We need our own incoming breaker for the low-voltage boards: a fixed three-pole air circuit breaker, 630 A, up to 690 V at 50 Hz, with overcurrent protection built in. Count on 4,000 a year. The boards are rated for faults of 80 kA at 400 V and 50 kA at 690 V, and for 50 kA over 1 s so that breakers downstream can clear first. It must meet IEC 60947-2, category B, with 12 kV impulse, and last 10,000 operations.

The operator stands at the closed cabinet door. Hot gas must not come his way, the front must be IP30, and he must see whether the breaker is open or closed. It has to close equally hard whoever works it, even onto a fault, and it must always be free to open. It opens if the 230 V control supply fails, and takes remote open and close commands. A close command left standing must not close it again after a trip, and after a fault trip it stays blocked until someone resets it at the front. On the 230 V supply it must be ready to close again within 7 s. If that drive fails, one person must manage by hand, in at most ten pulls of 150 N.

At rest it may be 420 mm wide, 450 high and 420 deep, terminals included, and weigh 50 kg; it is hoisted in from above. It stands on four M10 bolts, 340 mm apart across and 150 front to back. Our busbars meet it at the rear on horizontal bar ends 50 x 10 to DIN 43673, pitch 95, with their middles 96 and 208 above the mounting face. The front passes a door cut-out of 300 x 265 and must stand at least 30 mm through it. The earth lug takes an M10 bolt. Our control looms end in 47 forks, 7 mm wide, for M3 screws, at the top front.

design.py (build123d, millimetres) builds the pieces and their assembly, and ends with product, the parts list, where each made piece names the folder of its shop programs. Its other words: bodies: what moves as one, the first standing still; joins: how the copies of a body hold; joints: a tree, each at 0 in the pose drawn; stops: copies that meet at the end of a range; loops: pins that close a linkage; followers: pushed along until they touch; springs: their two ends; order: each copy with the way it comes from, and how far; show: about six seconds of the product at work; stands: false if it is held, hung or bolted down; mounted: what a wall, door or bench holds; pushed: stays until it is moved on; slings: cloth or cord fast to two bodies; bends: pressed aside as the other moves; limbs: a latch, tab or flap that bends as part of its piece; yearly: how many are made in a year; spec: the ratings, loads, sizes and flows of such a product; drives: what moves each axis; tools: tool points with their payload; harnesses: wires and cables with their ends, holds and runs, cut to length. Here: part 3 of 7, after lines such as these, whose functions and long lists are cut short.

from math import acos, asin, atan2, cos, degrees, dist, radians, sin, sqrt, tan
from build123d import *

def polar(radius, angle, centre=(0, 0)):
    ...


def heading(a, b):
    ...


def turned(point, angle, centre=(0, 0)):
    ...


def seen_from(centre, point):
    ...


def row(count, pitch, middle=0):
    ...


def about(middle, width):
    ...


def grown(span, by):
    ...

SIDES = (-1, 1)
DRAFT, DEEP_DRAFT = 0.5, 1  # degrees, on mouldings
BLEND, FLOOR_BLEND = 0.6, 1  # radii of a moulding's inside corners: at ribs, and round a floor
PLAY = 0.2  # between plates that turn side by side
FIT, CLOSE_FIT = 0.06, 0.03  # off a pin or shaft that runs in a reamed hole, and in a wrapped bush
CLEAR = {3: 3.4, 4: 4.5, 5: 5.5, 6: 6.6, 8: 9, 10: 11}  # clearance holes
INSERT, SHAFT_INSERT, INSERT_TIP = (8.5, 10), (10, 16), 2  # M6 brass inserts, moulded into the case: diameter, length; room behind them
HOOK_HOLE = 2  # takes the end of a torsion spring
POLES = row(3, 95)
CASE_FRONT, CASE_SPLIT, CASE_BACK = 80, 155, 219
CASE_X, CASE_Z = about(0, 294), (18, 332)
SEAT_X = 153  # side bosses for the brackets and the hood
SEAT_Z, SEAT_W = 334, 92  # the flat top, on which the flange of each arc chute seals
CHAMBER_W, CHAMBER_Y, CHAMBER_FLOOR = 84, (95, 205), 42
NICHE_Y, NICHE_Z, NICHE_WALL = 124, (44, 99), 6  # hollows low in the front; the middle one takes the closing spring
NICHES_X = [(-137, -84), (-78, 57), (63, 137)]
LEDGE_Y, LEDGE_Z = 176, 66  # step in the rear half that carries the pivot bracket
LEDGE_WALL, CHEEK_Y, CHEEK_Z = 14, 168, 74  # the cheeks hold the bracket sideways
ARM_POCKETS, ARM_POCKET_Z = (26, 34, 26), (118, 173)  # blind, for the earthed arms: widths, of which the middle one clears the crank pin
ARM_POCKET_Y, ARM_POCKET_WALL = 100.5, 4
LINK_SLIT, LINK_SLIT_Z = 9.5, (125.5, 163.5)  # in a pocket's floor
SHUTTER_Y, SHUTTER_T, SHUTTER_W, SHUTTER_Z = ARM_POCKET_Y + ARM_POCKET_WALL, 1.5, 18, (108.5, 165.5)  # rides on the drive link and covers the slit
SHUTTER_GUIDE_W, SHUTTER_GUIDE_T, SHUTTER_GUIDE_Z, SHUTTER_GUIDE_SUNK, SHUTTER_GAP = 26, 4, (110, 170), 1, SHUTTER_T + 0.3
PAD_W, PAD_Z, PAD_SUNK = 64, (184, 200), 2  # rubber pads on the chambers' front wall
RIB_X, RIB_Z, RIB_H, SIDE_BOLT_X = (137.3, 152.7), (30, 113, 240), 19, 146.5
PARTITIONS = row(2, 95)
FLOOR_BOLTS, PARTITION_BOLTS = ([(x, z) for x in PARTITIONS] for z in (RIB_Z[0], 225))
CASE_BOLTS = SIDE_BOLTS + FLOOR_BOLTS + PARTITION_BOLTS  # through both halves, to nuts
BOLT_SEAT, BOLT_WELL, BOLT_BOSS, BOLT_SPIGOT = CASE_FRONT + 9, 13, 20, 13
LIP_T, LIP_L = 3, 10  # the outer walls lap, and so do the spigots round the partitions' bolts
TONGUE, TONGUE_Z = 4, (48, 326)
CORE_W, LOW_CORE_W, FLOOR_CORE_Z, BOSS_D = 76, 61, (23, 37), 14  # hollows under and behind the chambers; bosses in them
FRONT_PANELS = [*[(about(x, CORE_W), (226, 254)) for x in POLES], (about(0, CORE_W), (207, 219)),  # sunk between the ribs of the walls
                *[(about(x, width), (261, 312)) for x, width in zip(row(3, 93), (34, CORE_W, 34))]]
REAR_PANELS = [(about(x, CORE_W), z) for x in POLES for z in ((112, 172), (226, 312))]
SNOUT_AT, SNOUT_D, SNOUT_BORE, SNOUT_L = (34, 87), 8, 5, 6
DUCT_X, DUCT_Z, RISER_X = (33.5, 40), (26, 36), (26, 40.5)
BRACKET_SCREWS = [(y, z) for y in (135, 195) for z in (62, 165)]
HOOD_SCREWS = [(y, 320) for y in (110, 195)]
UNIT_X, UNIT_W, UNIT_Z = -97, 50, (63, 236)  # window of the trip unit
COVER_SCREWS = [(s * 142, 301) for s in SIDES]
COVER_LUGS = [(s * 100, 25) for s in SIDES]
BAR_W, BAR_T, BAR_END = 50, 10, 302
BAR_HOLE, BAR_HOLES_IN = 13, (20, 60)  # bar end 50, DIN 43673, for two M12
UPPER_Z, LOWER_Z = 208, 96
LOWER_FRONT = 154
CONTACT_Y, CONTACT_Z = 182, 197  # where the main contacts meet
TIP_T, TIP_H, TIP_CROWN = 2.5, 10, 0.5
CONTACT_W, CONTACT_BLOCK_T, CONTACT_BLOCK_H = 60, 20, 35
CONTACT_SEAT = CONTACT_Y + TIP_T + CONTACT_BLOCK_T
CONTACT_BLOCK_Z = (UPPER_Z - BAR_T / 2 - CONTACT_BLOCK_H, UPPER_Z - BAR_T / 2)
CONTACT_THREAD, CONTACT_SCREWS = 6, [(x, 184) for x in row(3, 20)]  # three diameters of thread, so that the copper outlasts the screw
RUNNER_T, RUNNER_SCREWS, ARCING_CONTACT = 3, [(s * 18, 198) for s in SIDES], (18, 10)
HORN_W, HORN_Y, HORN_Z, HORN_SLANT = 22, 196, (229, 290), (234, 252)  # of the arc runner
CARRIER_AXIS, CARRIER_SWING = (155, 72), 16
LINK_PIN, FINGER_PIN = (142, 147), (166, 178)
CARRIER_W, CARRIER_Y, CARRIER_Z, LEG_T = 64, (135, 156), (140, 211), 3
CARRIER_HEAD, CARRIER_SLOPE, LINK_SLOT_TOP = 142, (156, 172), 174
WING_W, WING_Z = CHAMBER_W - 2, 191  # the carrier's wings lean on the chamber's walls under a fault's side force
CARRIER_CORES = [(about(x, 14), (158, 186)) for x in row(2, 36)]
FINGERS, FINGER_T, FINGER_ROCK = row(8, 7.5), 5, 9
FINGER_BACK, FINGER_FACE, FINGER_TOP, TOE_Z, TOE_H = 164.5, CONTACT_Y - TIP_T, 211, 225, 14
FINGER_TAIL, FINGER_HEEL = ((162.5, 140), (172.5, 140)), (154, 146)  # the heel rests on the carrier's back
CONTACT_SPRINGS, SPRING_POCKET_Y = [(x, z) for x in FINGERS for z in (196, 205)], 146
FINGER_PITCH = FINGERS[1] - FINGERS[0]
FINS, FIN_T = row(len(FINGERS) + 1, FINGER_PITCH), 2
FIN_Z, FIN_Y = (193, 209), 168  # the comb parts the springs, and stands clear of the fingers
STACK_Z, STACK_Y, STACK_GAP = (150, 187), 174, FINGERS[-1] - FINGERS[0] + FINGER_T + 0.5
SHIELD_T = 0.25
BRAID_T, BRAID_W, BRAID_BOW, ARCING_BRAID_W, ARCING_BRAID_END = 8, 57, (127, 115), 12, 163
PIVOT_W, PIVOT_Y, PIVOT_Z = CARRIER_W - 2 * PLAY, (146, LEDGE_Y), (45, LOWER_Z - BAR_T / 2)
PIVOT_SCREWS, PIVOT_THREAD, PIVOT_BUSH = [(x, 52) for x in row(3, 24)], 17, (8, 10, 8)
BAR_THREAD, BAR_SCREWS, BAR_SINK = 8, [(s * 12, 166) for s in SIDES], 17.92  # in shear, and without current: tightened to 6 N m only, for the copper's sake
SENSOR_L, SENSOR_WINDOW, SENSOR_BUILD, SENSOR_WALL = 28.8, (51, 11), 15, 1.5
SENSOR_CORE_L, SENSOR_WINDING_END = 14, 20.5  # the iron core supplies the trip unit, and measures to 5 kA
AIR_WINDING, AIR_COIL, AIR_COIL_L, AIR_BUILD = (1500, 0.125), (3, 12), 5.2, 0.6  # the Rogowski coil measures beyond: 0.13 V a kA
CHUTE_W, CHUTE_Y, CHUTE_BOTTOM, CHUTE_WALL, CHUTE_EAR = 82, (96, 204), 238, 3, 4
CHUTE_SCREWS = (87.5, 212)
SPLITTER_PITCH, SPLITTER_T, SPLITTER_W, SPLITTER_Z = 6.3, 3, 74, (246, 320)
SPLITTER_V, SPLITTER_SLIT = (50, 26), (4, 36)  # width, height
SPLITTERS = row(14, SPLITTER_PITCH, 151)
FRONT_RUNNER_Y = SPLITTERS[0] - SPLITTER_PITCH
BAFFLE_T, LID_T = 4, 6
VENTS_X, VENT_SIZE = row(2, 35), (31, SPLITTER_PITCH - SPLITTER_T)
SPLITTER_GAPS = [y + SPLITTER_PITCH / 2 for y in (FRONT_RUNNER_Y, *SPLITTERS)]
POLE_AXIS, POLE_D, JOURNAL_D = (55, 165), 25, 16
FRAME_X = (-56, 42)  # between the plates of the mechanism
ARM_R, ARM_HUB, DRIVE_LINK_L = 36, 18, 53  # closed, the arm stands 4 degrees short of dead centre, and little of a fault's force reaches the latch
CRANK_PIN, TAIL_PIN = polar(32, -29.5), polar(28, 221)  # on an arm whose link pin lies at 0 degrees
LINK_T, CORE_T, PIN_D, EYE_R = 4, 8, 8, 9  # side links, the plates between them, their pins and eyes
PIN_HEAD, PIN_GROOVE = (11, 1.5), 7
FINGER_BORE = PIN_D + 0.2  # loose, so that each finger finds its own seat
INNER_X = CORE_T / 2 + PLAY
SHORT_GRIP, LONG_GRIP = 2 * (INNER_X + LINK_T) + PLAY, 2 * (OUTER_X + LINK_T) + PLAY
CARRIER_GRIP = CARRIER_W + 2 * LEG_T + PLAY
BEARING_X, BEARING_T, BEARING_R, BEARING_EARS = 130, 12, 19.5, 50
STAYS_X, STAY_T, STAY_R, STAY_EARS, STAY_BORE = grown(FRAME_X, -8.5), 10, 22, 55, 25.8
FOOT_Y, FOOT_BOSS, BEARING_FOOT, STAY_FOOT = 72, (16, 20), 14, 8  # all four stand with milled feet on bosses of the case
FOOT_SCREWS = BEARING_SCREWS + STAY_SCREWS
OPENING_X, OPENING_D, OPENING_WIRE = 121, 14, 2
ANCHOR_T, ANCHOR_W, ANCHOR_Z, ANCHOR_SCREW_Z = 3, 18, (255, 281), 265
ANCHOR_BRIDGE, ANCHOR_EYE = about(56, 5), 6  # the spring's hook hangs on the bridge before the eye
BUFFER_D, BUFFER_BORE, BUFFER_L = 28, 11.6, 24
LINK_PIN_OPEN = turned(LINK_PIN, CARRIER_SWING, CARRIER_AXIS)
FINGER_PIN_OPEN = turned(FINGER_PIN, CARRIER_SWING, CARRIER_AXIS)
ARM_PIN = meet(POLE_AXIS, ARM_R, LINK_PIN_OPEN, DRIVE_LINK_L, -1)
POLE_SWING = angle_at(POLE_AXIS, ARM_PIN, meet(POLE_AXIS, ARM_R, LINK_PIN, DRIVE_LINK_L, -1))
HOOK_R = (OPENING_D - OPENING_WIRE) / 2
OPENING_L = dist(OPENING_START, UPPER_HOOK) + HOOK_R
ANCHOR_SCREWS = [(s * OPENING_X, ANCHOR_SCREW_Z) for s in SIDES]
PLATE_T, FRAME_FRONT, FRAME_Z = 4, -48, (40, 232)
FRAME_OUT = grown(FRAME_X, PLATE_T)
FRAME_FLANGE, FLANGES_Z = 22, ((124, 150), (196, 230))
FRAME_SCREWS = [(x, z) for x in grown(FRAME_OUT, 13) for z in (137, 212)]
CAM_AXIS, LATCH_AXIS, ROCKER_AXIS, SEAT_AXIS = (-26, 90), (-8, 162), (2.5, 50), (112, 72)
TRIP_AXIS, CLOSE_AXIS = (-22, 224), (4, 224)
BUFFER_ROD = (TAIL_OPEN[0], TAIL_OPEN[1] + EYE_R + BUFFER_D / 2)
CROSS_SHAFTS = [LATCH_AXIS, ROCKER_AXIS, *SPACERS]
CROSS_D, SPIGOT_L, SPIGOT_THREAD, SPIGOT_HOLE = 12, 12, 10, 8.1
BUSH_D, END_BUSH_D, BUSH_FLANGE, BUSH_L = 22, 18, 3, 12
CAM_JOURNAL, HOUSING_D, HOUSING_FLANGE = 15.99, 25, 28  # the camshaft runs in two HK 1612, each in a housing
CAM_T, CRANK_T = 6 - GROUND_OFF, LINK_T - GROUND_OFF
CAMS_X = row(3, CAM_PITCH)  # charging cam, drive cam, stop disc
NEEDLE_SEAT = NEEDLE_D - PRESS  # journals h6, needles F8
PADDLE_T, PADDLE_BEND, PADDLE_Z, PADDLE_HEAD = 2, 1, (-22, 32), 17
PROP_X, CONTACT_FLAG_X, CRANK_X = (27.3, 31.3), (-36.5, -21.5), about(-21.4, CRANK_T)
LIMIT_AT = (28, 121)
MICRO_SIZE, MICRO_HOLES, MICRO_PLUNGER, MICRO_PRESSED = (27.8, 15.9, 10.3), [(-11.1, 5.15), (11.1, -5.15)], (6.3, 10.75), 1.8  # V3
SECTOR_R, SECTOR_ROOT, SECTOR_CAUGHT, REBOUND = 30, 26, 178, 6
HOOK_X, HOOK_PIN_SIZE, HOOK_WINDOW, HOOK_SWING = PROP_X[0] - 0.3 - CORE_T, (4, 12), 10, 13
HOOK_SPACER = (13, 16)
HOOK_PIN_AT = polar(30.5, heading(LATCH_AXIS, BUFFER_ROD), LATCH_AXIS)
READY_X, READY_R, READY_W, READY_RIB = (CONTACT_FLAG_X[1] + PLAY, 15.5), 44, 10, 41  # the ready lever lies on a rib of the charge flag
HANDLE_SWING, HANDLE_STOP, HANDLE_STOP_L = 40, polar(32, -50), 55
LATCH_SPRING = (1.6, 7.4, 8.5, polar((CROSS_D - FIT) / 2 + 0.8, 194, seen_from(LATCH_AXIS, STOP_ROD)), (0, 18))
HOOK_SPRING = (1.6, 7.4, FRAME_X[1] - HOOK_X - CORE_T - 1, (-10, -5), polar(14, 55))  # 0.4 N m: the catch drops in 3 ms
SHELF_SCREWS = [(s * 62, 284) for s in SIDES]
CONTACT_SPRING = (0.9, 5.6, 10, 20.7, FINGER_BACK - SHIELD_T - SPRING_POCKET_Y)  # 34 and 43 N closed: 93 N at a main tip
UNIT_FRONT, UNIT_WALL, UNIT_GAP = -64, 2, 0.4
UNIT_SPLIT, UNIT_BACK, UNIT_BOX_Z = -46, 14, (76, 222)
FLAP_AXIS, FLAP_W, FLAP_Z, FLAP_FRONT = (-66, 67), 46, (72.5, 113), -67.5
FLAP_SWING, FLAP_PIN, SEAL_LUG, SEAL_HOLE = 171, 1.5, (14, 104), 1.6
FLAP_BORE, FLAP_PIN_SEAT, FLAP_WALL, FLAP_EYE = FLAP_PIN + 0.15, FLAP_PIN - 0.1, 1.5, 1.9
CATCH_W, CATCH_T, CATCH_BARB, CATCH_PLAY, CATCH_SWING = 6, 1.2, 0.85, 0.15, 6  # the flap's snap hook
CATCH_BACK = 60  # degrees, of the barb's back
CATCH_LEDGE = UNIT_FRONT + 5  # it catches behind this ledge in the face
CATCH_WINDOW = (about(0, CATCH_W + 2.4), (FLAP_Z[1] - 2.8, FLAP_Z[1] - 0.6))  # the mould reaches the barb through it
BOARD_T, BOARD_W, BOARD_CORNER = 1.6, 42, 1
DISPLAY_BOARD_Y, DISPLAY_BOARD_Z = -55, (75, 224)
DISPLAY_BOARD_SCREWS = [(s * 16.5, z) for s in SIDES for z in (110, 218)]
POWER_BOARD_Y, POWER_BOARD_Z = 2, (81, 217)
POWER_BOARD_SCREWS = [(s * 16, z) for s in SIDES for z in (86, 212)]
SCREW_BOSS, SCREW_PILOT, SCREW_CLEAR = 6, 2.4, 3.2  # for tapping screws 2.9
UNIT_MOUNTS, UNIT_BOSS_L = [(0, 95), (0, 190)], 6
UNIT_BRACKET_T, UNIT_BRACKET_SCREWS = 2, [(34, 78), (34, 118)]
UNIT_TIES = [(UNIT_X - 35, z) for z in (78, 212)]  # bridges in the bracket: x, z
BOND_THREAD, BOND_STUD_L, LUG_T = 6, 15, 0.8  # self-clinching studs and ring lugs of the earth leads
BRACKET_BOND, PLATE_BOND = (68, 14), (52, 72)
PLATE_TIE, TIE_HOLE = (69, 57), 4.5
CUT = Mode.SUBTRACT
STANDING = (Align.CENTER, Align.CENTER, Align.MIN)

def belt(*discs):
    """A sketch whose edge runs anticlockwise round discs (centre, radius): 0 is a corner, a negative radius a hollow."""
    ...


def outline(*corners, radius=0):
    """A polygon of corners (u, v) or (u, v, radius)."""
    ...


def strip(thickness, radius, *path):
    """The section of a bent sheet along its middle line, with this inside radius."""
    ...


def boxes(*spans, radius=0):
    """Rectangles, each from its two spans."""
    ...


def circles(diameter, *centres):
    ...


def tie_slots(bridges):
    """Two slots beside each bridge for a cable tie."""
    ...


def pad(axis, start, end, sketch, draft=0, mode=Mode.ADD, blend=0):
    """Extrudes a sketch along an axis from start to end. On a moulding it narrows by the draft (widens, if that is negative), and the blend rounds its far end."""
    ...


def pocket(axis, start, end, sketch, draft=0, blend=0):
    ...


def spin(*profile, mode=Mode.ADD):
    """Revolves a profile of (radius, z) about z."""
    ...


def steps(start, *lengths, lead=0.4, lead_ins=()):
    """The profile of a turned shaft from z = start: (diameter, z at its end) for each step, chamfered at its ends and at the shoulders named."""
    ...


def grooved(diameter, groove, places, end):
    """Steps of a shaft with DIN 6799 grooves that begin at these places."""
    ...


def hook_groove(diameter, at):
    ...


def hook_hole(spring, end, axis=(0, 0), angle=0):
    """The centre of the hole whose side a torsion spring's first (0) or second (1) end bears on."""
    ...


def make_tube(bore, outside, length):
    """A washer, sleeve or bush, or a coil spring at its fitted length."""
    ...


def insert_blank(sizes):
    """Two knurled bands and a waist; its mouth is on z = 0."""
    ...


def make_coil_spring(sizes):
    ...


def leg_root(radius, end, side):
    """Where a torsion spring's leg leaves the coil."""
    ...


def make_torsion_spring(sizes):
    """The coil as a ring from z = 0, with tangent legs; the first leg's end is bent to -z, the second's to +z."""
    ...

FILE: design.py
def make_key_flap():
    across, back = about(0, FLAP_W), UNIT_FRONT
    arm = belt((FLAP_AXIS, FLAP_EYE), ((back, FLAP_Z[0]), 0), ((back, FLAP_Z[0] + 1), 0), ((FLAP_FRONT, FLAP_Z[0] + 1), 0))
    top, under, root, behind = FLAP_Z[1], FLAP_Z[1] - CATCH_T, FLAP_FRONT + FLAP_WALL, CATCH_LEDGE - CATCH_PLAY
    barb = [(behind, under), (behind + CATCH_BARB / tan(radians(CATCH_BACK)), under - CATCH_BARB), (behind + 2.4, under + 0.2), (behind + 2.4, top)]
    with BuildPart() as flap:
        pad("y", back, FLAP_FRONT, boxes((across, FLAP_Z), radius=1), DRAFT)
        pocket("y", back, root, boxes((grown(across, -1.4), grown(FLAP_Z, -1.4)), radius=0.5))
        for s in SIDES:
            pad("x", s * (FLAP_W / 2 - 2), s * (FLAP_W / 2 - 0.1), arm)
        pocket("x", *across, circles(FLAP_BORE, FLAP_AXIS))
        pad("y", FLAP_FRONT, FLAP_FRONT - 0.5, boxes((about(SEAL_LUG[0], 13), about(SEAL_LUG[1], 7)), radius=1))
        pocket("y", FLAP_FRONT - 1, back, boxes((about(SEAL_LUG[0], 3.4), about(SEAL_LUG[1], 9)), radius=0.5))
        # Tab for a fingernail, and behind it the snap hook, over a window
        pad("y", FLAP_FRONT, root, boxes((about(0, CATCH_W + 7), about(top, 3)), radius=0.6))
        pocket("y", back, root, boxes((grown(CATCH_WINDOW[0], 1), about(top, 4))))
        pocket("y", FLAP_FRONT, root, boxes(CATCH_WINDOW))
        pad("x", *about(0, CATCH_W), outline((FLAP_FRONT, top + 0.1), (FLAP_FRONT, under), *barb))
    return flap.part


def make_board(height, screws, width=BOARD_W):
    """A bare board about its middle, parts toward the front"""
    with BuildPart() as board:
        with BuildSketch():
            RectangleRounded(width, height[1] - height[0], BOARD_CORNER)
            add(circles(SCREW_CLEAR, *[(x, z - sum(height) / 2) for x, z in screws]), mode=CUT)
        extrude(amount=BOARD_T)
    return board.part


def make_display_board():
    return make_board(DISPLAY_BOARD_Z, DISPLAY_BOARD_SCREWS)


def make_power_board():
    return make_board(POWER_BOARD_Z, POWER_BOARD_SCREWS)


def make_trip_unit_bracket():
    """An angle from the left mechanism plate to the trip unit's back"""
    t = UNIT_BRACKET_T
    x, y = FRAME_OUT[0] - t / 2, UNIT_BACK + t / 2
    (screw_y, low), (_, high) = UNIT_BRACKET_SCREWS
    with BuildPart() as bracket:
        pad("z", low - 10, UNIT_TIES[1][1] + 8, strip(t, t, (UNIT_TIES[0][0] - 8, y), (x, y), (x, screw_y + 10)))
        pocket("y", UNIT_BACK, screw_y + 10, boxes(((FRAME_OUT[0] - 14, 0), (high + 10, 300)), radius=4))
        pocket("y", UNIT_BACK, UNIT_BACK + t, circles(CLEAR[4], *[(UNIT_X + u, z) for u, z in UNIT_MOUNTS]))
        pocket("x", *about(x, t), circles(CLEAR[5], *UNIT_BRACKET_SCREWS))
        pocket("y", *about(y, t), tie_slots(UNIT_TIES))
    return bracket.part


# ---------------------------------------------------------------- Case
FRONT_INSERTS = FRAME_SCREWS + SHELF_SCREWS + COVER_SCREWS + COVER_LUGS + ANCHOR_SCREWS
SIDE_INSERTS = BRACKET_SCREWS + HOOD_SCREWS


def at_poles(spots):
    return [(x + u, v) for x in POLES for u, v in spots]


def chambers(width, height, radius=3):
    return boxes(*[(about(x, width), height) for x in POLES], radius=radius)


def floor_cores(width):
    """Hollows in the floor, between the lowest bolts."""
    return chambers(width, FLOOR_CORE_Z)


def ducts(across, height):
    return boxes(*[([x + u for u in across], height) for x in POLES], radius=2)


def boss_spots(end):
    """The inserts in the sides and in the top of the half that ends here."""
    rear = end > CASE_SPLIT
    return [spot for spot in SIDE_INSERTS if (spot[0] > CASE_SPLIT) == rear], at_poles([(0, CHUTE_SCREWS[rear])])


def case_half(end):
    """What both halves share: the body with its bolt ribs, the bosses for brackets and hood, and the seat of the arc chutes."""
    sides, _ = boss_spots(end)
    pad("y", CASE_SPLIT, end, boxes((CASE_X, CASE_Z), radius=3), DRAFT)
    pad("y", CASE_SPLIT, end, boxes(*[([s * x for x in RIB_X], about(z, RIB_H)) for s in SIDES for z in RIB_Z], radius=4), DRAFT)
    for s in SIDES:
        pad("x", s * (CASE_X[1] - 2), s * SEAT_X, circles(16, *sides), 2)
    pad("z", CASE_Z[1] - 2, SEAT_Z, boxes((grown((POLES[0], POLES[-1]), SEAT_W / 2 + 0.5), (CASE_SPLIT, end))))


def partition_bosses(wall):
    pad("y", CASE_SPLIT, wall, circles(BOLT_BOSS, *PARTITION_BOLTS), -DRAFT)


def case_lips(wider=0):
    """Where the outer walls of the halves lap."""
    inside = POLES[-1] + CHAMBER_W / 2
    return boxes(*[([s * x for x in grown((inside, inside + LIP_T), wider)], grown(TONGUE_Z, wider)) for s in SIDES])


def bolt_holes(start, end):
    """They widen from the middle to both ends."""
    for mouth in (start, end):
        pocket("y", (start + end) / 2, mouth, circles(CLEAR[6], *CASE_BOLTS), -DRAFT)


def insert_room(sizes):
    """An insert, and the room for the screw's tip behind it."""
    with BuildPart() as room:
        add(insert_blank(sizes))
        Cylinder(3, sizes[1] + INSERT_TIP, align=STANDING)
    return room.part


def insert_rooms(end):
    sides, tops = boss_spots(end)
    rooms = copies(insert_room(INSERT), [facing("x", -s, s * SEAT_X, spot) for s in SIDES for spot in sides] + spots("z", -1, SEAT_Z, tops))
    if end == CASE_FRONT:
        rooms += copies(insert_room(INSERT), spots("y", 1, CASE_FRONT, FRONT_INSERTS)) + copies(insert_room(SHAFT_INSERT), spots("y", 1, FOOT_Y, FOOT_SCREWS))
    return rooms


def with_inserts(moulding, end):
    with BuildPart() as case:
        add(moulding)
        add(insert_rooms(end), mode=CUT)
    return case.part


def shutter_rails(wider=0, middles=(0,)):
    return boxes(*[([x + s * u for u in grown((SHUTTER_W / 2 + 0.5, SHUTTER_GUIDE_W / 2), wider)], grown(SHUTTER_GUIDE_Z, wider)) for x in middles for s in SIDES])


def front_moulding():
    behind, post = SHUTTER_Y, about(COVER_SCREWS[0][1], RIB_H)
    pockets = [about(x, width) for x, width in zip(POLES, ARM_POCKETS)]
    wells = [(about(x, BOLT_WELL) if abs(x) < SIDE_BOLT_X else about(x + x / abs(x) * BOLT_WELL / 2, 2 * BOLT_WELL), about(z, BOLT_WELL)) for x, z in CASE_BOLTS]
    with BuildPart() as case:
        case_half(CASE_FRONT)
        # Bosses round the inserts of the cover posts, and under the pole shaft's supports
        for s in SIDES:
            pad("x", s * (CASE_X[1] - 2), s * RIB_X[1], boxes((about(CASE_FRONT, 2 * RIB_H), post), radius=6), 2)
        pocket("y", CASE_FRONT, CASE_FRONT - RIB_H, boxes((about(0, 2 * SEAT_X), post)))
        pad("y", FOOT_Y, CASE_FRONT, boxes(*[(about(x, FOOT_BOSS[0]), about(z, FOOT_BOSS[1])) for x, z in FOOT_SCREWS], radius=4), -DEEP_DRAFT)
        pocket("y", CASE_SPLIT, CHAMBER_Y[0], chambers(CHAMBER_W, (NICHE_Z[1] + NICHE_WALL, SEAT_Z + 6)), DRAFT)
        pocket("y", CASE_SPLIT, NICHE_Y + NICHE_WALL, chambers(CHAMBER_W, (CHAMBER_FLOOR, NICHE_Z[1] + 20)), DRAFT)
        partition_bosses(CHAMBER_Y[0])
        pocket("y", CASE_SPLIT, NICHE_Y + NICHE_WALL, floor_cores(LOW_CORE_W), DRAFT)
        pocket("y", CASE_FRONT, NICHE_Y, floor_cores(CORE_W) + ducts(RISER_X, (DUCT_Z[0], NICHE_Z[0] + 5)) - boxes(*[(about(x, BOSS_D), (0, z + BOSS_D / 2)) for x, z in COVER_LUGS], radius=4), DRAFT)
        pocket("y", CASE_FRONT, NICHE_Y, boxes(*[(x, NICHE_Z) for x in NICHES_X], radius=3), DRAFT)
        # Pockets for the pole arms; only the insulating links enter the chambers
        pad("y", CHAMBER_Y[0], behind, boxes(*[(grown(x, ARM_POCKET_WALL), (NICHE_Z[1] + 2, ARM_POCKET_Z[1] + ARM_POCKET_WALL)) for x in pockets], radius=3), 2)
        pocket("y", CASE_FRONT, ARM_POCKET_Y, boxes(*[(x, ARM_POCKET_Z) for x in pockets], radius=3), DRAFT, FLOOR_BLEND)
        pocket("y", ARM_POCKET_Y, behind, chambers(LINK_SLIT, LINK_SLIT_Z, 1), -DRAFT)
        pocket("y", CHAMBER_Y[0] - PAD_SUNK, CHAMBER_Y[0], chambers(PAD_W + 1, grown(PAD_Z, 0.5), 0.5), -2)
        pocket("y", CASE_FRONT, CASE_FRONT + 4, boxes(*FRONT_PANELS, radius=4), 2)
        pocket("y", behind, behind - SHUTTER_GUIDE_SUNK, shutter_rails(0.15, POLES), 2)
        pocket("y", CASE_SPLIT, NICHE_Y, ducts(DUCT_X, DUCT_Z), DRAFT)
        # The joint: grooves, rebates and sockets for the rear half, and the bolts with their sunk heads
        pocket("y", CASE_SPLIT, CASE_SPLIT - TONGUE - 0.3, boxes(*[(about(x, TONGUE + 0.3), grown(TONGUE_Z, 0.2)) for x in PARTITIONS]), 2)
        pocket("y", CASE_SPLIT, CASE_SPLIT - LIP_L - 0.3, case_lips(0.3) + circles(BOLT_SPIGOT + 0.6, *PARTITION_BOLTS), DEEP_DRAFT)
        pocket("y", BOLT_SEAT, CASE_FRONT, boxes(*wells, radius=6), -DEEP_DRAFT)
        bolt_holes(BOLT_SEAT, CASE_SPLIT)
    return case.part


def make_front_case():
    return with_inserts(front_moulding(), CASE_FRONT)


def rear_moulding():
    behind = LEDGE_Y + LEDGE_WALL
    cheeks = [((x + s * PIVOT_W / 2, x + s * (CHAMBER_W / 2 + 1)), (CHAMBER_FLOOR - 1, CHEEK_Z)) for x in POLES for s in SIDES]
    with BuildPart() as case:
        case_half(CASE_BACK)
        pocket("y", CASE_SPLIT, CHAMBER_Y[1], chambers(CHAMBER_W, (LEDGE_Z, SEAT_Z + 6)), DRAFT)
        pocket("y", CASE_SPLIT, LEDGE_Y, chambers(CHAMBER_W, (CHAMBER_FLOOR, LEDGE_Z + 10)), DRAFT)
        partition_bosses(CHAMBER_Y[1])
        pad("y", CHAMBER_Y[1], CHEEK_Y, boxes(*cheeks), DRAFT)
        for start, end in ((CASE_SPLIT, LEDGE_Y), (CASE_BACK, LEDGE_Y + 8)):
            pocket("y", start, end, floor_cores(LOW_CORE_W), DRAFT)
            pocket("y", start, (CASE_SPLIT + CASE_BACK) / 2, ducts(DUCT_X, DUCT_Z), DRAFT)
        pocket("y", CASE_BACK, CHAMBER_Y[1] + SNOUT_L, ducts(DUCT_X, (DUCT_Z[0], SNOUT_AT[1])) + circles(SNOUT_D + 2, *at_poles([SNOUT_AT])), DRAFT)
        pocket("y", CHAMBER_Y[1], CHAMBER_Y[1] + SNOUT_L, circles(SNOUT_D + 0.3, *at_poles([SNOUT_AT])), -DRAFT)
        pocket("y", CASE_BACK, behind, chambers(LOW_CORE_W, (CHAMBER_FLOOR, LEDGE_Z - NICHE_WALL)), DRAFT)
        pocket("y", CASE_BACK, LEDGE_Y, boxes(*[(about(x + s * (CORE_W + 3) / 2, 7), (CHAMBER_FLOOR + 1, CHEEK_Z - 4)) for x in POLES for s in SIDES], radius=3), DRAFT)
        pocket("y", CASE_BACK, CASE_BACK - 3, boxes(*REAR_PANELS, radius=4), 2)
        pad("y", CASE_SPLIT, CASE_SPLIT - TONGUE, boxes(*[(about(x, TONGUE), TONGUE_Z) for x in PARTITIONS]), 2)
        pad("y", CASE_SPLIT, CASE_SPLIT - LIP_L, case_lips() + circles(BOLT_SPIGOT, *PARTITION_BOLTS), DEEP_DRAFT)
        pad("y", CHAMBER_Y[1], CONTACT_SEAT, chambers(CONTACT_W, grown(CONTACT_BLOCK_Z, -1)))
        for z in (UPPER_Z, LOWER_Z):
            pocket("y", CHAMBER_Y[1], CASE_BACK, chambers(BAR_W + 0.5, about(z, BAR_T + 0.5), 0), -DRAFT)
        pocket("y", CONTACT_SEAT, CASE_BACK, circles(CLEAR[CONTACT_THREAD], *at_poles(CONTACT_SCREWS)))
        pocket("y", LEDGE_Y, behind, circles(CLEAR[6], *at_poles(PIVOT_SCREWS)), -DRAFT)
        bolt_holes(CASE_SPLIT - LIP_L, CASE_BACK)
    return case.part


def make_rear_case():
    return with_inserts(rear_moulding(), CASE_BACK)


# ---------------------------------------------------------------- Fixed contacts
def make_bar(front, thread, screws):
    """A terminal bar about its middle plane; its end is a bar end 50 (DIN 43673)."""
    with BuildPart() as bar:
        pad("z", *about(0, BAR_T), boxes((about(0, BAR_W), (front, BAR_END))))
        with Locations(*[(0, BAR_END - way_in) for way_in in BAR_HOLES_IN]):
            Hole(BAR_HOLE / 2)
        with Locations(*screws):
            Hole(thread / 2)
    return bar.part


def make_upper_bar():
    return make_bar(CONTACT_Y + TIP_T, 5, RUNNER_SCREWS)


def make_lower_bar():
    return make_bar(LOWER_FRONT, BAR_THREAD, BAR_SCREWS)


def make_contact_block():
    """Brazed under the upper bar, and bolted to a seat on the case's rear wall."""
    with BuildPart() as block:
        pad("y", CONTACT_Y + TIP_T, CONTACT_SEAT, boxes((about(0, CONTACT_W), CONTACT_BLOCK_Z)))
        pocket("y", CONTACT_Y + TIP_T, CONTACT_SEAT, circles(CONTACT_THREAD, *CONTACT_SCREWS))
    return block.part


def make_fixed_contact():
    with BuildPart() as contact:
        Box(CONTACT_W - 1, TIP_H + 2, TIP_T, align=STANDING)
    return contact.part


def make_fixed_arcing_contact():
    with BuildPart() as contact:
        Box(*ARCING_CONTACT, TIP_T, align=STANDING)
    return contact.part

def make_arc_runner():
    """A foot on the upper bar, a face for the fixed arcing contact, and a horn into the chute."""
    t = RUNNER_T
    y, z = CONTACT_Y + TIP_T + t / 2, UPPER_Z + BAR_T / 2 + t / 2
    (shoulder, top), (low, high) = HORN_Z, HORN_SLANT
    with BuildPart() as runner:
        pad("x", *about(0, CONTACT_W - 2), strip(t, t, (CONTACT_SEAT, z), (y, z), (y, low), (HORN_Y, high), (HORN_Y, top)))
        for s in SIDES:
            pocket("y", CONTACT_Y, CHAMBER_Y[1], boxes(((s * HORN_W / 2, s * CONTACT_W), (shoulder, top + t)), radius=2))
        pocket("z", *about(z, t), circles(CLEAR[5], *RUNNER_SCREWS))
    return runner.part


# ---------------------------------------------------------------- Moving contacts, drawn upright as when closed
def make_finger(*head):
    """About its pin. Its back and heel are square to the carrier when the springs have rocked it."""
    (pin_y, pin_z), (low, high) = FINGER_PIN, about(CONTACT_Z, TOE_H)
    face = [*[(*corner, 0) for corner in FINGER_TAIL], (pin_y + 10, pin_z - 2, 8), (FINGER_FACE, low, 2), (FINGER_FACE, high, 2), *head]
    eye = [(pin_y - 8, z, 6) for z in about(pin_z, -10)]
    back = [(FINGER_BACK, FINGER_TOP, 3), (FINGER_BACK, FIN_Z[0] - 5, 3), *eye, *[(CARRIER_Y[1], z, 3) for z in FINGER_HEEL]]
    corners = [(*seen_from(FINGER_PIN, c), c[2]) for c in face] + [(*turned(seen_from(FINGER_PIN, c), FINGER_ROCK), c[2]) for c in back]
    with BuildPart() as finger:
        pad("z", 0, FINGER_T, outline(*corners))
        Hole(FINGER_BORE / 2)
    return finger.part


def make_main_finger():
    return make_finger((FINGER_FACE - 4, FINGER_TOP + 1, 3))


def make_arcing_finger():
    """Its horn meets the arc runner before the main tips close, and leaves it last."""
    low, high = about(TOE_Z, TOE_H)
    return make_finger((FINGER_FACE - 4, FINGER_TOP, 4), (FINGER_FACE, low, 3), (FINGER_FACE, high, 1.5), (FINGER_FACE - 10, high, 3))


def make_contact_tip():
    """A crowned tip, brazed to the finger's edge at x = 0."""
    with BuildPart() as tip:
        with BuildSketch():
            with BuildLine():
                crown = ThreePointArc((TIP_T - TIP_CROWN, -TIP_H / 2), (TIP_T, 0), (TIP_T - TIP_CROWN, TIP_H / 2))
                Polyline(crown @ 1, (0, TIP_H / 2), (0, -TIP_H / 2), crown @ 0)
            make_face()
        extrude(amount=FINGER_T)
    return tip.part


def make_contact_spring():
    return make_coil_spring(CONTACT_SPRING)


def make_spring_shield():
    """Insulating paper between the fingers and their springs, threaded on the carrier's comb; it keeps the arc's gas out of the pockets."""
    with BuildPart() as shield:
        pad("z", 0, SHIELD_T, boxes((grown((FINGERS[0], FINGERS[-1]), FINGER_T / 2), grown(FIN_Z, 4)), radius=1))
        pocket("z", 0, SHIELD_T, boxes(*[(about(x, FIN_T + 0.3), grown(FIN_Z, 1.5)) for x in FINS[1:-1]], radius=0.3))
    return shield.part


def carrier_moulding():
    """The insulating body between the legs: spring pockets in a comb, two cheeks for the stack of fingers, which the legs back, and wings above the legs."""
    (front, back), (low, top), head = CARRIER_Y, CARRIER_Z, CARRIER_HEAD
    side = outline((front, low + 0.3), (back, low, 0), (back, top, 0), (head, top - 0.3), (head, CARRIER_SLOPE[1]), (front, CARRIER_SLOPE[0]), radius=1)
    half = [(CARRIER_W / 2, low - 1, 0), (CARRIER_W / 2, WING_Z, 1), (WING_W / 2, WING_Z, 2), (WING_W / 2, top + 1, 0)]
    with BuildPart() as carrier:
        pad("x", *about(0, WING_W), side)
        pad("y", back, front, outline(*half, *[(-x, z, r) for x, z, r in half[::-1]]), DRAFT, Mode.INTERSECT)
        pad("y", back, FIN_Y, boxes(*[(about(x, FIN_T), FIN_Z) for x in FINS]), DRAFT)
        pad("y", back, STACK_Y, boxes(*[((s * STACK_GAP / 2, s * CARRIER_W / 2), STACK_Z) for s in SIDES]), DRAFT)
        pocket("y", SPRING_POCKET_Y, FIN_Y, circles(CONTACT_SPRING[1] + 0.2, *CONTACT_SPRINGS), -DRAFT)
        pocket("y", back - 3.5, front, boxes((about(0, 2 * INNER_X), (low - 1, LINK_SLOT_TOP))), -DRAFT)  # for the drive link
        pocket("y", front, back - 5, boxes(*CARRIER_CORES, radius=2), DRAFT)
    return carrier.part


def make_carrier():
    with BuildPart() as carrier:
        add(carrier_moulding())
        pocket("x", *about(0, CARRIER_W), circles(PIN_D, LINK_PIN, FINGER_PIN))
    return carrier.part


def make_finger_spacer():
    """Fills the gap between two fingers; it stands on the carrier's back and bears their pin."""
    with BuildPart() as spacer:
        pad("z", 0, FINGER_PITCH - FINGER_T, boxes(((CARRIER_Y[1], STACK_Y), STACK_Z), radius=2.5))
        pocket("z", 0, FINGER_PITCH - FINGER_T, circles(PIN_D, FINGER_PIN))
    return spacer.part


def make_carrier_leg():
    link, finger = (seen_from(CARRIER_AXIS, pin) for pin in (LINK_PIN, FINGER_PIN))
    with BuildPart() as leg:
        pad("z", 0, LEG_T, belt(((0, 0), 10), (finger, 10), (link, EYE_R + 0.5), ((-44, 33), -36)))
        pocket("z", 0, LEG_T, circles(PIN_D, (0, 0), link, finger))
    return leg.part


def make_carrier_pad():
    """A rubber wedge that meets the open carrier's front flat; the three take the opening's 9 J in under 3 mm."""
    (y, z), floor = on_carrier((CARRIER_HEAD, CONTACT_Z)), CHAMBER_Y[0] - PAD_SUNK
    face = [(y + (z - height) * tan(radians(CARRIER_SWING)), height) for height in PAD_Z]
    with BuildPart() as wedge:
        pad("x", *about(0, PAD_W), outline((floor, PAD_Z[0]), *face, (floor, PAD_Z[1])))
    return wedge.part


def make_pivot_bracket():
    """A solid block, bolted to the case's ledge between two cheeks: it carries the lower bar, and the carrier's pin in two bushes."""
    with BuildPart() as bracket:
        pad("x", *about(0, PIVOT_W), boxes((PIVOT_Y, PIVOT_Z)))
        pocket("x", *about(0, PIVOT_W), circles(PIVOT_BUSH[1], CARRIER_AXIS))
        pocket("y", LEDGE_Y, LEDGE_Y - PIVOT_THREAD, circles(6, *PIVOT_SCREWS))
        with Locations(*spots("z", -1, PIVOT_Z[0], BAR_SCREWS)):
            CounterSinkHole(CLEAR[BAR_THREAD] / 2, BAR_SINK / 2, counter_sink_angle=90)
    return bracket.part


def make_braid(width, end):
    """A flexible shunt with the breaker open, from the fingers' tails to the top of the lower bar; its bow holds the length that closing takes."""
    lean = CARRIER_SWING - FINGER_ROCK
    tail = ((FINGER_TAIL[0][0] + FINGER_TAIL[1][0]) / 2, FINGER_TAIL[0][1])
    start = polar(dist(FINGER_PIN, tail), heading(FINGER_PIN, tail) + lean, FINGER_PIN_OPEN)
    foot = LOWER_Z + BAR_T / 2 + BRAID_T / 2
    with BuildPart() as braid:
        pad("x", *about(0, width), strip(BRAID_T, 5, start, polar(14, lean - 90, start), BRAID_BOW, (LOWER_FRONT - 11, foot), (end, foot)))
    return braid.part


def make_main_braid():
    with BuildPart() as braid:
        add(make_braid(BRAID_W, LEDGE_Y - 1))
        pocket("x", *about(0, ARCING_BRAID_W + 4), boxes(((CHAMBER_Y[0], ARCING_BRAID_END + 7), (LOWER_Z, CONTACT_Z))))
    return braid.part


def make_arcing_braid():
    return make_braid(ARCING_BRAID_W, ARCING_BRAID_END)


def make_link(length, thickness, eye=EYE_R, far_eye=None, far_hole=PIN_D):
    with BuildPart() as link:
        pad("z", 0, thickness, belt(((0, 0), eye), ((length, 0), far_eye or eye)))
        Hole(PIN_D / 2)
        with Locations((length, 0)):
            Hole(far_hole / 2)
    return link.part


def make_drive_link():
    return make_link(DRIVE_LINK_L, CORE_T)


def link_edge(y, side):
    """The height of the open drive link's upper (1) or lower (-1) edge."""
    slope = radians(heading(ARM_PIN, LINK_PIN_OPEN))
    return ARM_PIN[1] + (y - ARM_PIN[0]) * tan(slope) + side * EYE_R / cos(slope)


def make_link_shutter():
    """Hangs on the drive link inside the chamber, where the arc's pressure seats it on the slit's rim."""
    window = (link_edge(SHUTTER_Y - LIP_L - 1, -1) - PLAY, link_edge(SHUTTER_Y + SHUTTER_T, 1))
    with BuildPart() as shutter:
        pad("z", 0, SHUTTER_T, boxes((about(0, SHUTTER_W), SHUTTER_Z), radius=2), DEEP_DRAFT)
        pocket("z", 0, SHUTTER_T, boxes((about(0, CORE_T + 0.3), window)), -DEEP_DRAFT)
    return shutter.part


def make_shutter_guide():
    """A frame on two rails, which are glued into the chamber's wall; z = 0 on the wall."""
    with BuildPart() as guide:
        pad("z", SHUTTER_GAP, SHUTTER_GUIDE_T, boxes((about(0, SHUTTER_GUIDE_W), SHUTTER_GUIDE_Z)), 2)
        pad("z", SHUTTER_GAP, -SHUTTER_GUIDE_SUNK, shutter_rails(), 2)
        pocket("z", SHUTTER_GAP, SHUTTER_GUIDE_T, boxes((about(0, LINK_SLIT + 1), grown(LINK_SLIT_Z, 1)), radius=1), -2)
    return guide.part


def make_pin(grip, beyond=2.5, hook=None, fit=FIT):
    """A headed pin with an E-clip's groove, and perhaps one for a spring's loop; the head lies under z = 0."""
    shank = PIN_D - fit
    with BuildPart() as pin:
        spin(*steps(-PIN_HEAD[1], (PIN_HEAD[0], 0), *grooved(shank, PIN_GROOVE, [grip], grip + beyond)))
        if hook:
            hook_groove(shank, hook)
    return pin.part


def make_carrier_pin():
    return make_pin(CARRIER_GRIP)


def make_short_pin():
    return make_pin(SHORT_GRIP)


def make_long_pin():
    return make_pin(LONG_GRIP, fit=CLOSE_FIT)


def make_tail_pin():
    """Its long end takes an opening spring's hook."""
    return make_pin(SHORT_GRIP, 23, OPENING_X - POLES[2] + SHORT_GRIP / 2)


def make_flag_pin():
    """In the middle arms' tails; the end beyond its collar runs in the contact flag's fork."""
    with BuildPart() as pin:
        spin(*steps(-20, (PIN_D - FIT, -PIN_HEAD[1]), (PIN_HEAD[0], 0), *grooved(PIN_D - FIT, PIN_GROOVE, [SHORT_GRIP], SHORT_GRIP + 2.5)))
    return pin.part


def make_stop_pin():
    return make_pin(CAM_T + CORE_T + 2 * PLAY, fit=CLOSE_FIT)


# ---------------------------------------------------------------- Current transformers
def sensor_ring(out):
    """The outline that lies so far outside the window (a CT window for a bar 50 x 10)."""
    return boxes((about(0, SENSOR_WINDOW[0] + 2 * out), about(0, SENSOR_WINDOW[1] + 2 * out)), radius=out + 0.5)


def make_ring(inner, outer, start, end):
    with BuildPart() as ring:
        pad("z", start, end, sensor_ring(outer))
        pocket("z", start, end, sensor_ring(inner))
    return ring.part


def make_sensor_case():
    """A ring-shaped cup, open to +z; its inner wall is one tube round the bar, and a snout takes the leads through the case's rear wall."""
    wall, snout = SENSOR_WALL, seen_from((0, LOWER_Z), SNOUT_AT)
    with BuildPart() as case:
        pad("z", SENSOR_L, 0, sensor_ring(SENSOR_BUILD), DRAFT)
        pocket("z", SENSOR_L, wall, sensor_ring(SENSOR_BUILD - wall) - sensor_ring(wall), DRAFT, FLOOR_BLEND)
        pocket("z", SENSOR_L, 0, sensor_ring(0), -DRAFT)
        pad("z", 0, -SNOUT_L, circles(SNOUT_D, snout), DRAFT)
        pocket("z", wall, -SNOUT_L, circles(SNOUT_BORE, snout), DRAFT)
    return case.part


def make_sensor_potting():
    """Resin up to the cup's rim, 3 over the coils; what soaks into the winding below is not drawn"""
    with BuildPart() as potting:
        pad("z", SENSOR_L, SENSOR_WINDING_END, sensor_ring(SENSOR_BUILD - SENSOR_WALL) - sensor_ring(SENSOR_WALL), DRAFT)
        add(air_coil_room(0), mode=CUT)
    return potting.part


def air_coil_room(inset):
    return make_ring(*grown(AIR_COIL, -inset), *grown((SENSOR_WINDING_END, SENSOR_WINDING_END + AIR_COIL_L), -inset))


def make_coil_former():
    return air_coil_room(AIR_BUILD)


def make_measuring_coil():
    """A Rogowski coil on a plastic ring: it does not saturate."""
    with BuildPart() as coil:
        add(air_coil_room(0))
        add(make_coil_former(), mode=CUT)
        pocket("z", SENSOR_WINDING_END, SENSOR_WINDING_END + AIR_BUILD, circles(2, (SNOUT_AT[0], 0)))  # way out for the return turn
    return coil.part


def make_sensor_core():
    return make_ring(4.2, SENSOR_BUILD - 4.2, *about((SENSOR_WALL + SENSOR_WINDING_END) / 2, SENSOR_CORE_L))


def make_sensor_winding():
    with BuildPart() as winding:
        add(make_ring(SENSOR_WALL + 0.3, SENSOR_BUILD - SENSOR_WALL - 0.3, SENSOR_WALL, SENSOR_WINDING_END))
        fillet(winding.faces().filter_by(Plane.XY).edges(), 2)
        add(make_sensor_core(), mode=CUT)
        pocket("y", -SENSOR_BUILD, -2 * SENSOR_BUILD, circles(2, (0, SENSOR_L / 2)))  # way out for the inner lead
    return winding.part


# ---------------------------------------------------------------- Arc chutes
def chute_section(inset):
    return boxes((about(0, CHUTE_W - 2 * inset), grown(CHUTE_Y, -min(inset, CHUTE_WALL + 1.5))), radius=2)


def chute_flange():
    return boxes((about(0, SEAT_W), grown(CHUTE_SCREWS, 7)), radius=5)


def make_chute_housing():
    """A grooved shaft that hangs in the chamber by a flange, which closes the gap all round it."""
    top, rib = SEAT_Z + CHUTE_EAR, 4
    with BuildPart() as housing:
        pad("z", top, CHUTE_BOTTOM, chute_section(0), DRAFT)
        pad("z", top, SEAT_Z, chute_flange(), DRAFT)
        pocket("z", top, SPLITTER_Z[1], chute_section(CHUTE_WALL - 0.5), DRAFT)
        pocket("z", SPLITTER_Z[1], CHUTE_BOTTOM, boxes((about(0, SPLITTER_W - rib), grown(CHUTE_Y, -CHUTE_WALL)), radius=1.5), DRAFT)
        grooves = boxes(*[(about(0, SPLITTER_W + 0.3), about(y, SPLITTER_T + 0.2)) for y in [FRONT_RUNNER_Y, *SPLITTERS]])
        pocket("z", *SPLITTER_Z, grooves, -DRAFT)
        pocket("z", top, SEAT_Z, circles(CLEAR[6], *[(0, y) for y in CHUTE_SCREWS]))
    return housing.part


def make_splitter_plate():
    """A steel plate with a V that draws the arc in."""
    half, height = SPLITTER_W / 2, SPLITTER_Z[1] - SPLITTER_Z[0]
    (mouth, throat), (slit, tip) = SPLITTER_V, SPLITTER_SLIT
    side = [(slit / 2, tip, 1.5), (slit / 2, throat, 3), (mouth / 2, 0, 2), (half, 0, 1), (half, height, 1)]
    with BuildPart() as plate:
        pad("z", 0, SPLITTER_T, outline(*side, *[(-u, v, r) for u, v, r in side[::-1]]))
    return plate.part


def make_front_runner():
    """The first plate of the stack, with a tongue that takes the arc off the open fingers."""
    y, (low, top) = FRONT_RUNNER_Y, SPLITTER_Z
    with BuildPart() as runner:
        pad("y", *about(y, SPLITTER_T), boxes((about(0, SPLITTER_W), (low, top)), radius=1))
        pad("x", *about(0, 50), strip(SPLITTER_T, SPLITTER_T, (y, low), (y, low - 6), (y + 18, low - 12)))
    return runner.part


def vent_slots(rows):
    return boxes(*[(about(x, VENT_SIZE[0]), about(y, VENT_SIZE[1])) for x in VENTS_X for y in rows], radius=1)


def make_chute_baffle():
    """A rib lies on each plate and a slot over each gap, the horn's too; the lid's slots stand over the ribs."""
    with BuildPart() as baffle:
        pad("z", BAFFLE_T, 0, chute_section(CHUTE_WALL), DRAFT)
        pocket("z", BAFFLE_T, 0, vent_slots(SPLITTER_GAPS), DRAFT)
    return baffle.part


def make_chute_lid():
    """A vented plate with a skirt that holds the baffle down and encloses the cooling room."""
    skirt = SPLITTER_Z[1] + BAFFLE_T - SEAT_Z - CHUTE_EAR
    with BuildPart() as lid:
        pad("z", 0, LID_T, chute_flange(), 2)
        pad("z", 0, skirt, chute_section(CHUTE_WALL), DRAFT)
        pocket("z", skirt, 0, boxes((about(0, CHUTE_W - 12), grown(CHUTE_Y, -6)), radius=2), DRAFT)
        pocket("z", LID_T, 0, vent_slots(SPLITTERS), DRAFT)
        pocket("z", 0, LID_T, circles(CLEAR[6], *[(0, y) for y in CHUTE_SCREWS]))
    return lid.part


# ---------------------------------------------------------------- Pole shaft
def make_pole_shaft():
    shoulder, end = BEARING_X - BUSH_FLANGE - PLAY, BEARING_X + BUSH_L - BUSH_FLANGE + 1
    with BuildPart() as shaft:
        spin(*steps(-end, (JOURNAL_D - FIT, -shoulder), (POLE_D - FIT, shoulder), (JOURNAL_D - FIT, end), lead=0.8))
    return shaft.part


def make_pole_arm():
    with BuildPart() as arm:
        pad("z", 0, LINK_T, belt(((ARM_R, 0), EYE_R), ((0, 0), ARM_HUB), (TAIL_PIN, EYE_R), (polar(50, 272), -28), (CRANK_PIN, EYE_R)))
        Hole(POLE_D / 2)
        pocket("z", 0, LINK_T, circles(PIN_D, (ARM_R, 0), CRANK_PIN, TAIL_PIN))
    return arm.part


def make_catch_sector():
    """Welded on the pole shaft, drawn open: a rim on which the rebound catch rides, and the tooth under which it drops."""
    tooth = SECTOR_CAUGHT - REBOUND
    first, last = tooth - POLE_SWING - 5, tooth + 25
    with BuildPart() as sector:
        with BuildSketch():
            with BuildLine():
                rim, land = CenterArc((0, 0), SECTOR_R, first, tooth - first), CenterArc((0, 0), SECTOR_ROOT, tooth, last - tooth)
                Line(rim @ 1, land @ 0)
                Polyline(land @ 1, leg_root(ARM_HUB, polar(SECTOR_ROOT, last), -1), leg_root(ARM_HUB, polar(SECTOR_R, first), 1), rim @ 0)
            make_face()
            Circle(ARM_HUB)
        extrude(amount=CORE_T)
        Hole(POLE_D / 2)
    return sector.part


def make_rebound_catch():
    """About its rod. The tooth's blow draws the barb in; the close latch's pin lifts it by its window."""
    shaft, pin = seen_from(BUFFER_ROD, POLE_AXIS), seen_from(BUFFER_ROD, HOOK_PIN_AT)
    tip, throat = (polar(radius, SECTOR_CAUGHT, shaft) for radius in (SECTOR_ROOT, SECTOR_R))
    window = turned(pin, HOOK_SWING / 2 + 0.5)
    with BuildPart() as catch:
        pad("z", 0, CORE_T, belt(((0, 0), 11.5), (window, 10), ((-10, -38), 9), ((tip[0] - 3, tip[1] - 7), 3), (tip, 0), (polar(2.7, SECTOR_CAUGHT - 90, throat), -2.7), ((14, -30), -19)))
        Hole(CROSS_D / 2)
        pocket("z", 0, CORE_T, circles(HOOK_WINDOW, window) + circles(HOOK_HOLE, hook_hole(HOOK_SPRING, 0)))
    return catch.part


def make_catch_spring():
    return make_torsion_spring(HOOK_SPRING)


def make_catch_spacer():
    return make_tube(*HOOK_SPACER, HOOK_X - BUFFER_L / 2 - PLAY)


def make_support(thickness, radius, bore, ears, height, stock):
    """A ring about the pole shaft on a flat foot with two screws; the stock is milled off the foot."""
    ear, foot, end = FOOT_Y - POLE_AXIS[0] - height, FOOT_Y - POLE_AXIS[0] + stock, ears / 2 + 7
    side = [(foot, end, 0), (ear, end, 1.5), (ear, radius, 0.4), (-radius, radius, radius - 0.5)]
    with BuildPart() as block:
        pad("z", 0, thickness, outline(*side, *[(u, -v, r) for u, v, r in side[::-1]]))
        Hole(bore / 2)
        pocket("x", ear, foot, circles(CLEAR[6], *[(v, thickness / 2) for v in row(2, ears)]))
    return block.part


def make_bearing_block(stock=0):
    return make_support(BEARING_T, BEARING_R, BUSH_D, BEARING_EARS, BEARING_FOOT, stock)


def make_shaft_stay(stock=0):
    """Threaded on the pole shaft before its outer arms are welded on."""
    return make_support(STAY_T, STAY_R, STAY_BORE - 2 * stock, STAY_EARS, STAY_FOOT, stock)


def make_spring_anchor():
    """An angle on the case's front; an opening spring hangs in its eye."""
    t, (low, top) = ANCHOR_T, ANCHOR_Z
    y, z = CASE_FRONT - t / 2, top - t / 2
    with BuildPart() as anchor:
        pad("x", *about(0, ANCHOR_W), strip(t, t, (y, low), (y, z), (ANCHOR_BRIDGE[0], z)))
        fillet(anchor.edges().filter_by(Axis.Z).group_by(Axis.Y)[0], 6)
        pocket("y", *about(y, t), circles(CLEAR[6], (0, ANCHOR_SCREW_Z)))
        pocket("z", *about(z, t), circles(ANCHOR_EYE, (0, ANCHOR_BRIDGE[1] + ANCHOR_EYE / 2)))
    return anchor.part


def make_opening_spring():
    """The coils as a tube, with a hook at each end; its length is taken to the middle of the hooks' wire."""
    neck = 2 * HOOK_R
    with BuildPart() as spring:
        with BuildLine(Plane.XZ) as hook:
            Line((HOOK_R, neck), (HOOK_R, HOOK_R))
            CenterArc((0, HOOK_R), HOOK_R, 0, -190)
        with BuildSketch(Plane((HOOK_R, 0, neck))):
            Circle(OPENING_WIRE / 2 - 0.02)
        sweep(path=hook.wire())
        split(bisect_by=Plane.XY)
        pad("z", neck - OPENING_WIRE / 2, OPENING_L / 2, circles(OPENING_D) - circles(OPENING_D - 2 * OPENING_WIRE))
        mirror(about=Plane.XY.offset(OPENING_L / 2))
    return spring.part


def make_buffer():
    """A rubber sleeve on which the middle arms' tails rest; the carriers have their own pads."""
    return make_tube(BUFFER_BORE, BUFFER_D, BUFFER_L)


# ---------------------------------------------------------------- Mechanism frame
LIMIT_SCREWS = [(LIMIT_AT[0] + u, LIMIT_AT[1] + v) for u, v in MICRO_HOLES]
HANDLE_STOP_AT = (CAM_AXIS[0] + HANDLE_STOP[0], CAM_AXIS[1] + HANDLE_STOP[1])
LATCH_SPRINGS_X = [face - 1.3 - LATCH_SPRING[2] for face in (-CORE_T / 2, PROP_X[0])]
LATCH_CLIPS = sorted([*[x - 1.25 for x in (CONTACT_FLAG_X[0], *LATCH_SPRINGS_X, -CORE_T / 2, PROP_X[0])], READY_X[0] + PADDLE_T + 0.1, CORE_T / 2 + 0.1])
ROCKER_CLIPS = [CAMS_X[0] - LONG_GRIP / 2 - 1.15, CAMS_X[0] + LONG_GRIP / 2]


def frame_plate(side):
    """What both side plates share: the outline, two flanges for the case, a gap that clears the pole shaft, and the shafts' holes."""
    t, (low, top) = PLATE_T, FRAME_Z
    inner, outer = FRAME_X[side > 0], FRAME_OUT[side > 0]
    middle, edge = (inner + outer) / 2, CASE_FRONT - 3 * t
    tail = [(SEAT_AXIS[0] + 10, SEAT_AXIS[1] - 9), (SEAT_AXIS[0] + 10, SEAT_AXIS[1] + 12), (CASE_FRONT - 2, NICHE_Z[1] - 3)]
    relief = FLANGES_Z[0][0] - t
    rear = [(CASE_FRONT - 2, relief), (edge, relief, 1), (edge, top, 0)]
    pad("x", inner, outer, outline((FRAME_FRONT, low), (30, low), *tail, *rear, (FRAME_FRONT + 14, top), (FRAME_FRONT, top - 40), radius=4))
    for start, end in FLANGES_Z:
        pad("z", start, end, strip(t, t, (middle, edge), (middle, CASE_FRONT - t / 2), (outer + side * FRAME_FLANGE, CASE_FRONT - t / 2)))
    pocket("y", CASE_FRONT - t, CASE_FRONT, circles(CLEAR[6], *FRAME_SCREWS))
    pocket("x", inner, outer, belt((POLE_AXIS, POLE_D / 2 + 1.5), ((CASE_FRONT + 20, POLE_AXIS[1]), POLE_D / 2 + 2)))
    pocket("x", inner, outer, circles(SPIGOT_HOLE, *CROSS_SHAFTS))
    pocket("x", inner, outer, circles(NEEDLE_SEAT, TRIP_AXIS, CLOSE_AXIS))
    pocket("x", inner, outer, circles(HOUSING_D, CAM_AXIS))
    pocket("x", inner, outer, circles(BOND_THREAD, PLATE_BOND) + circles(TIE_HOLE, PLATE_TIE))
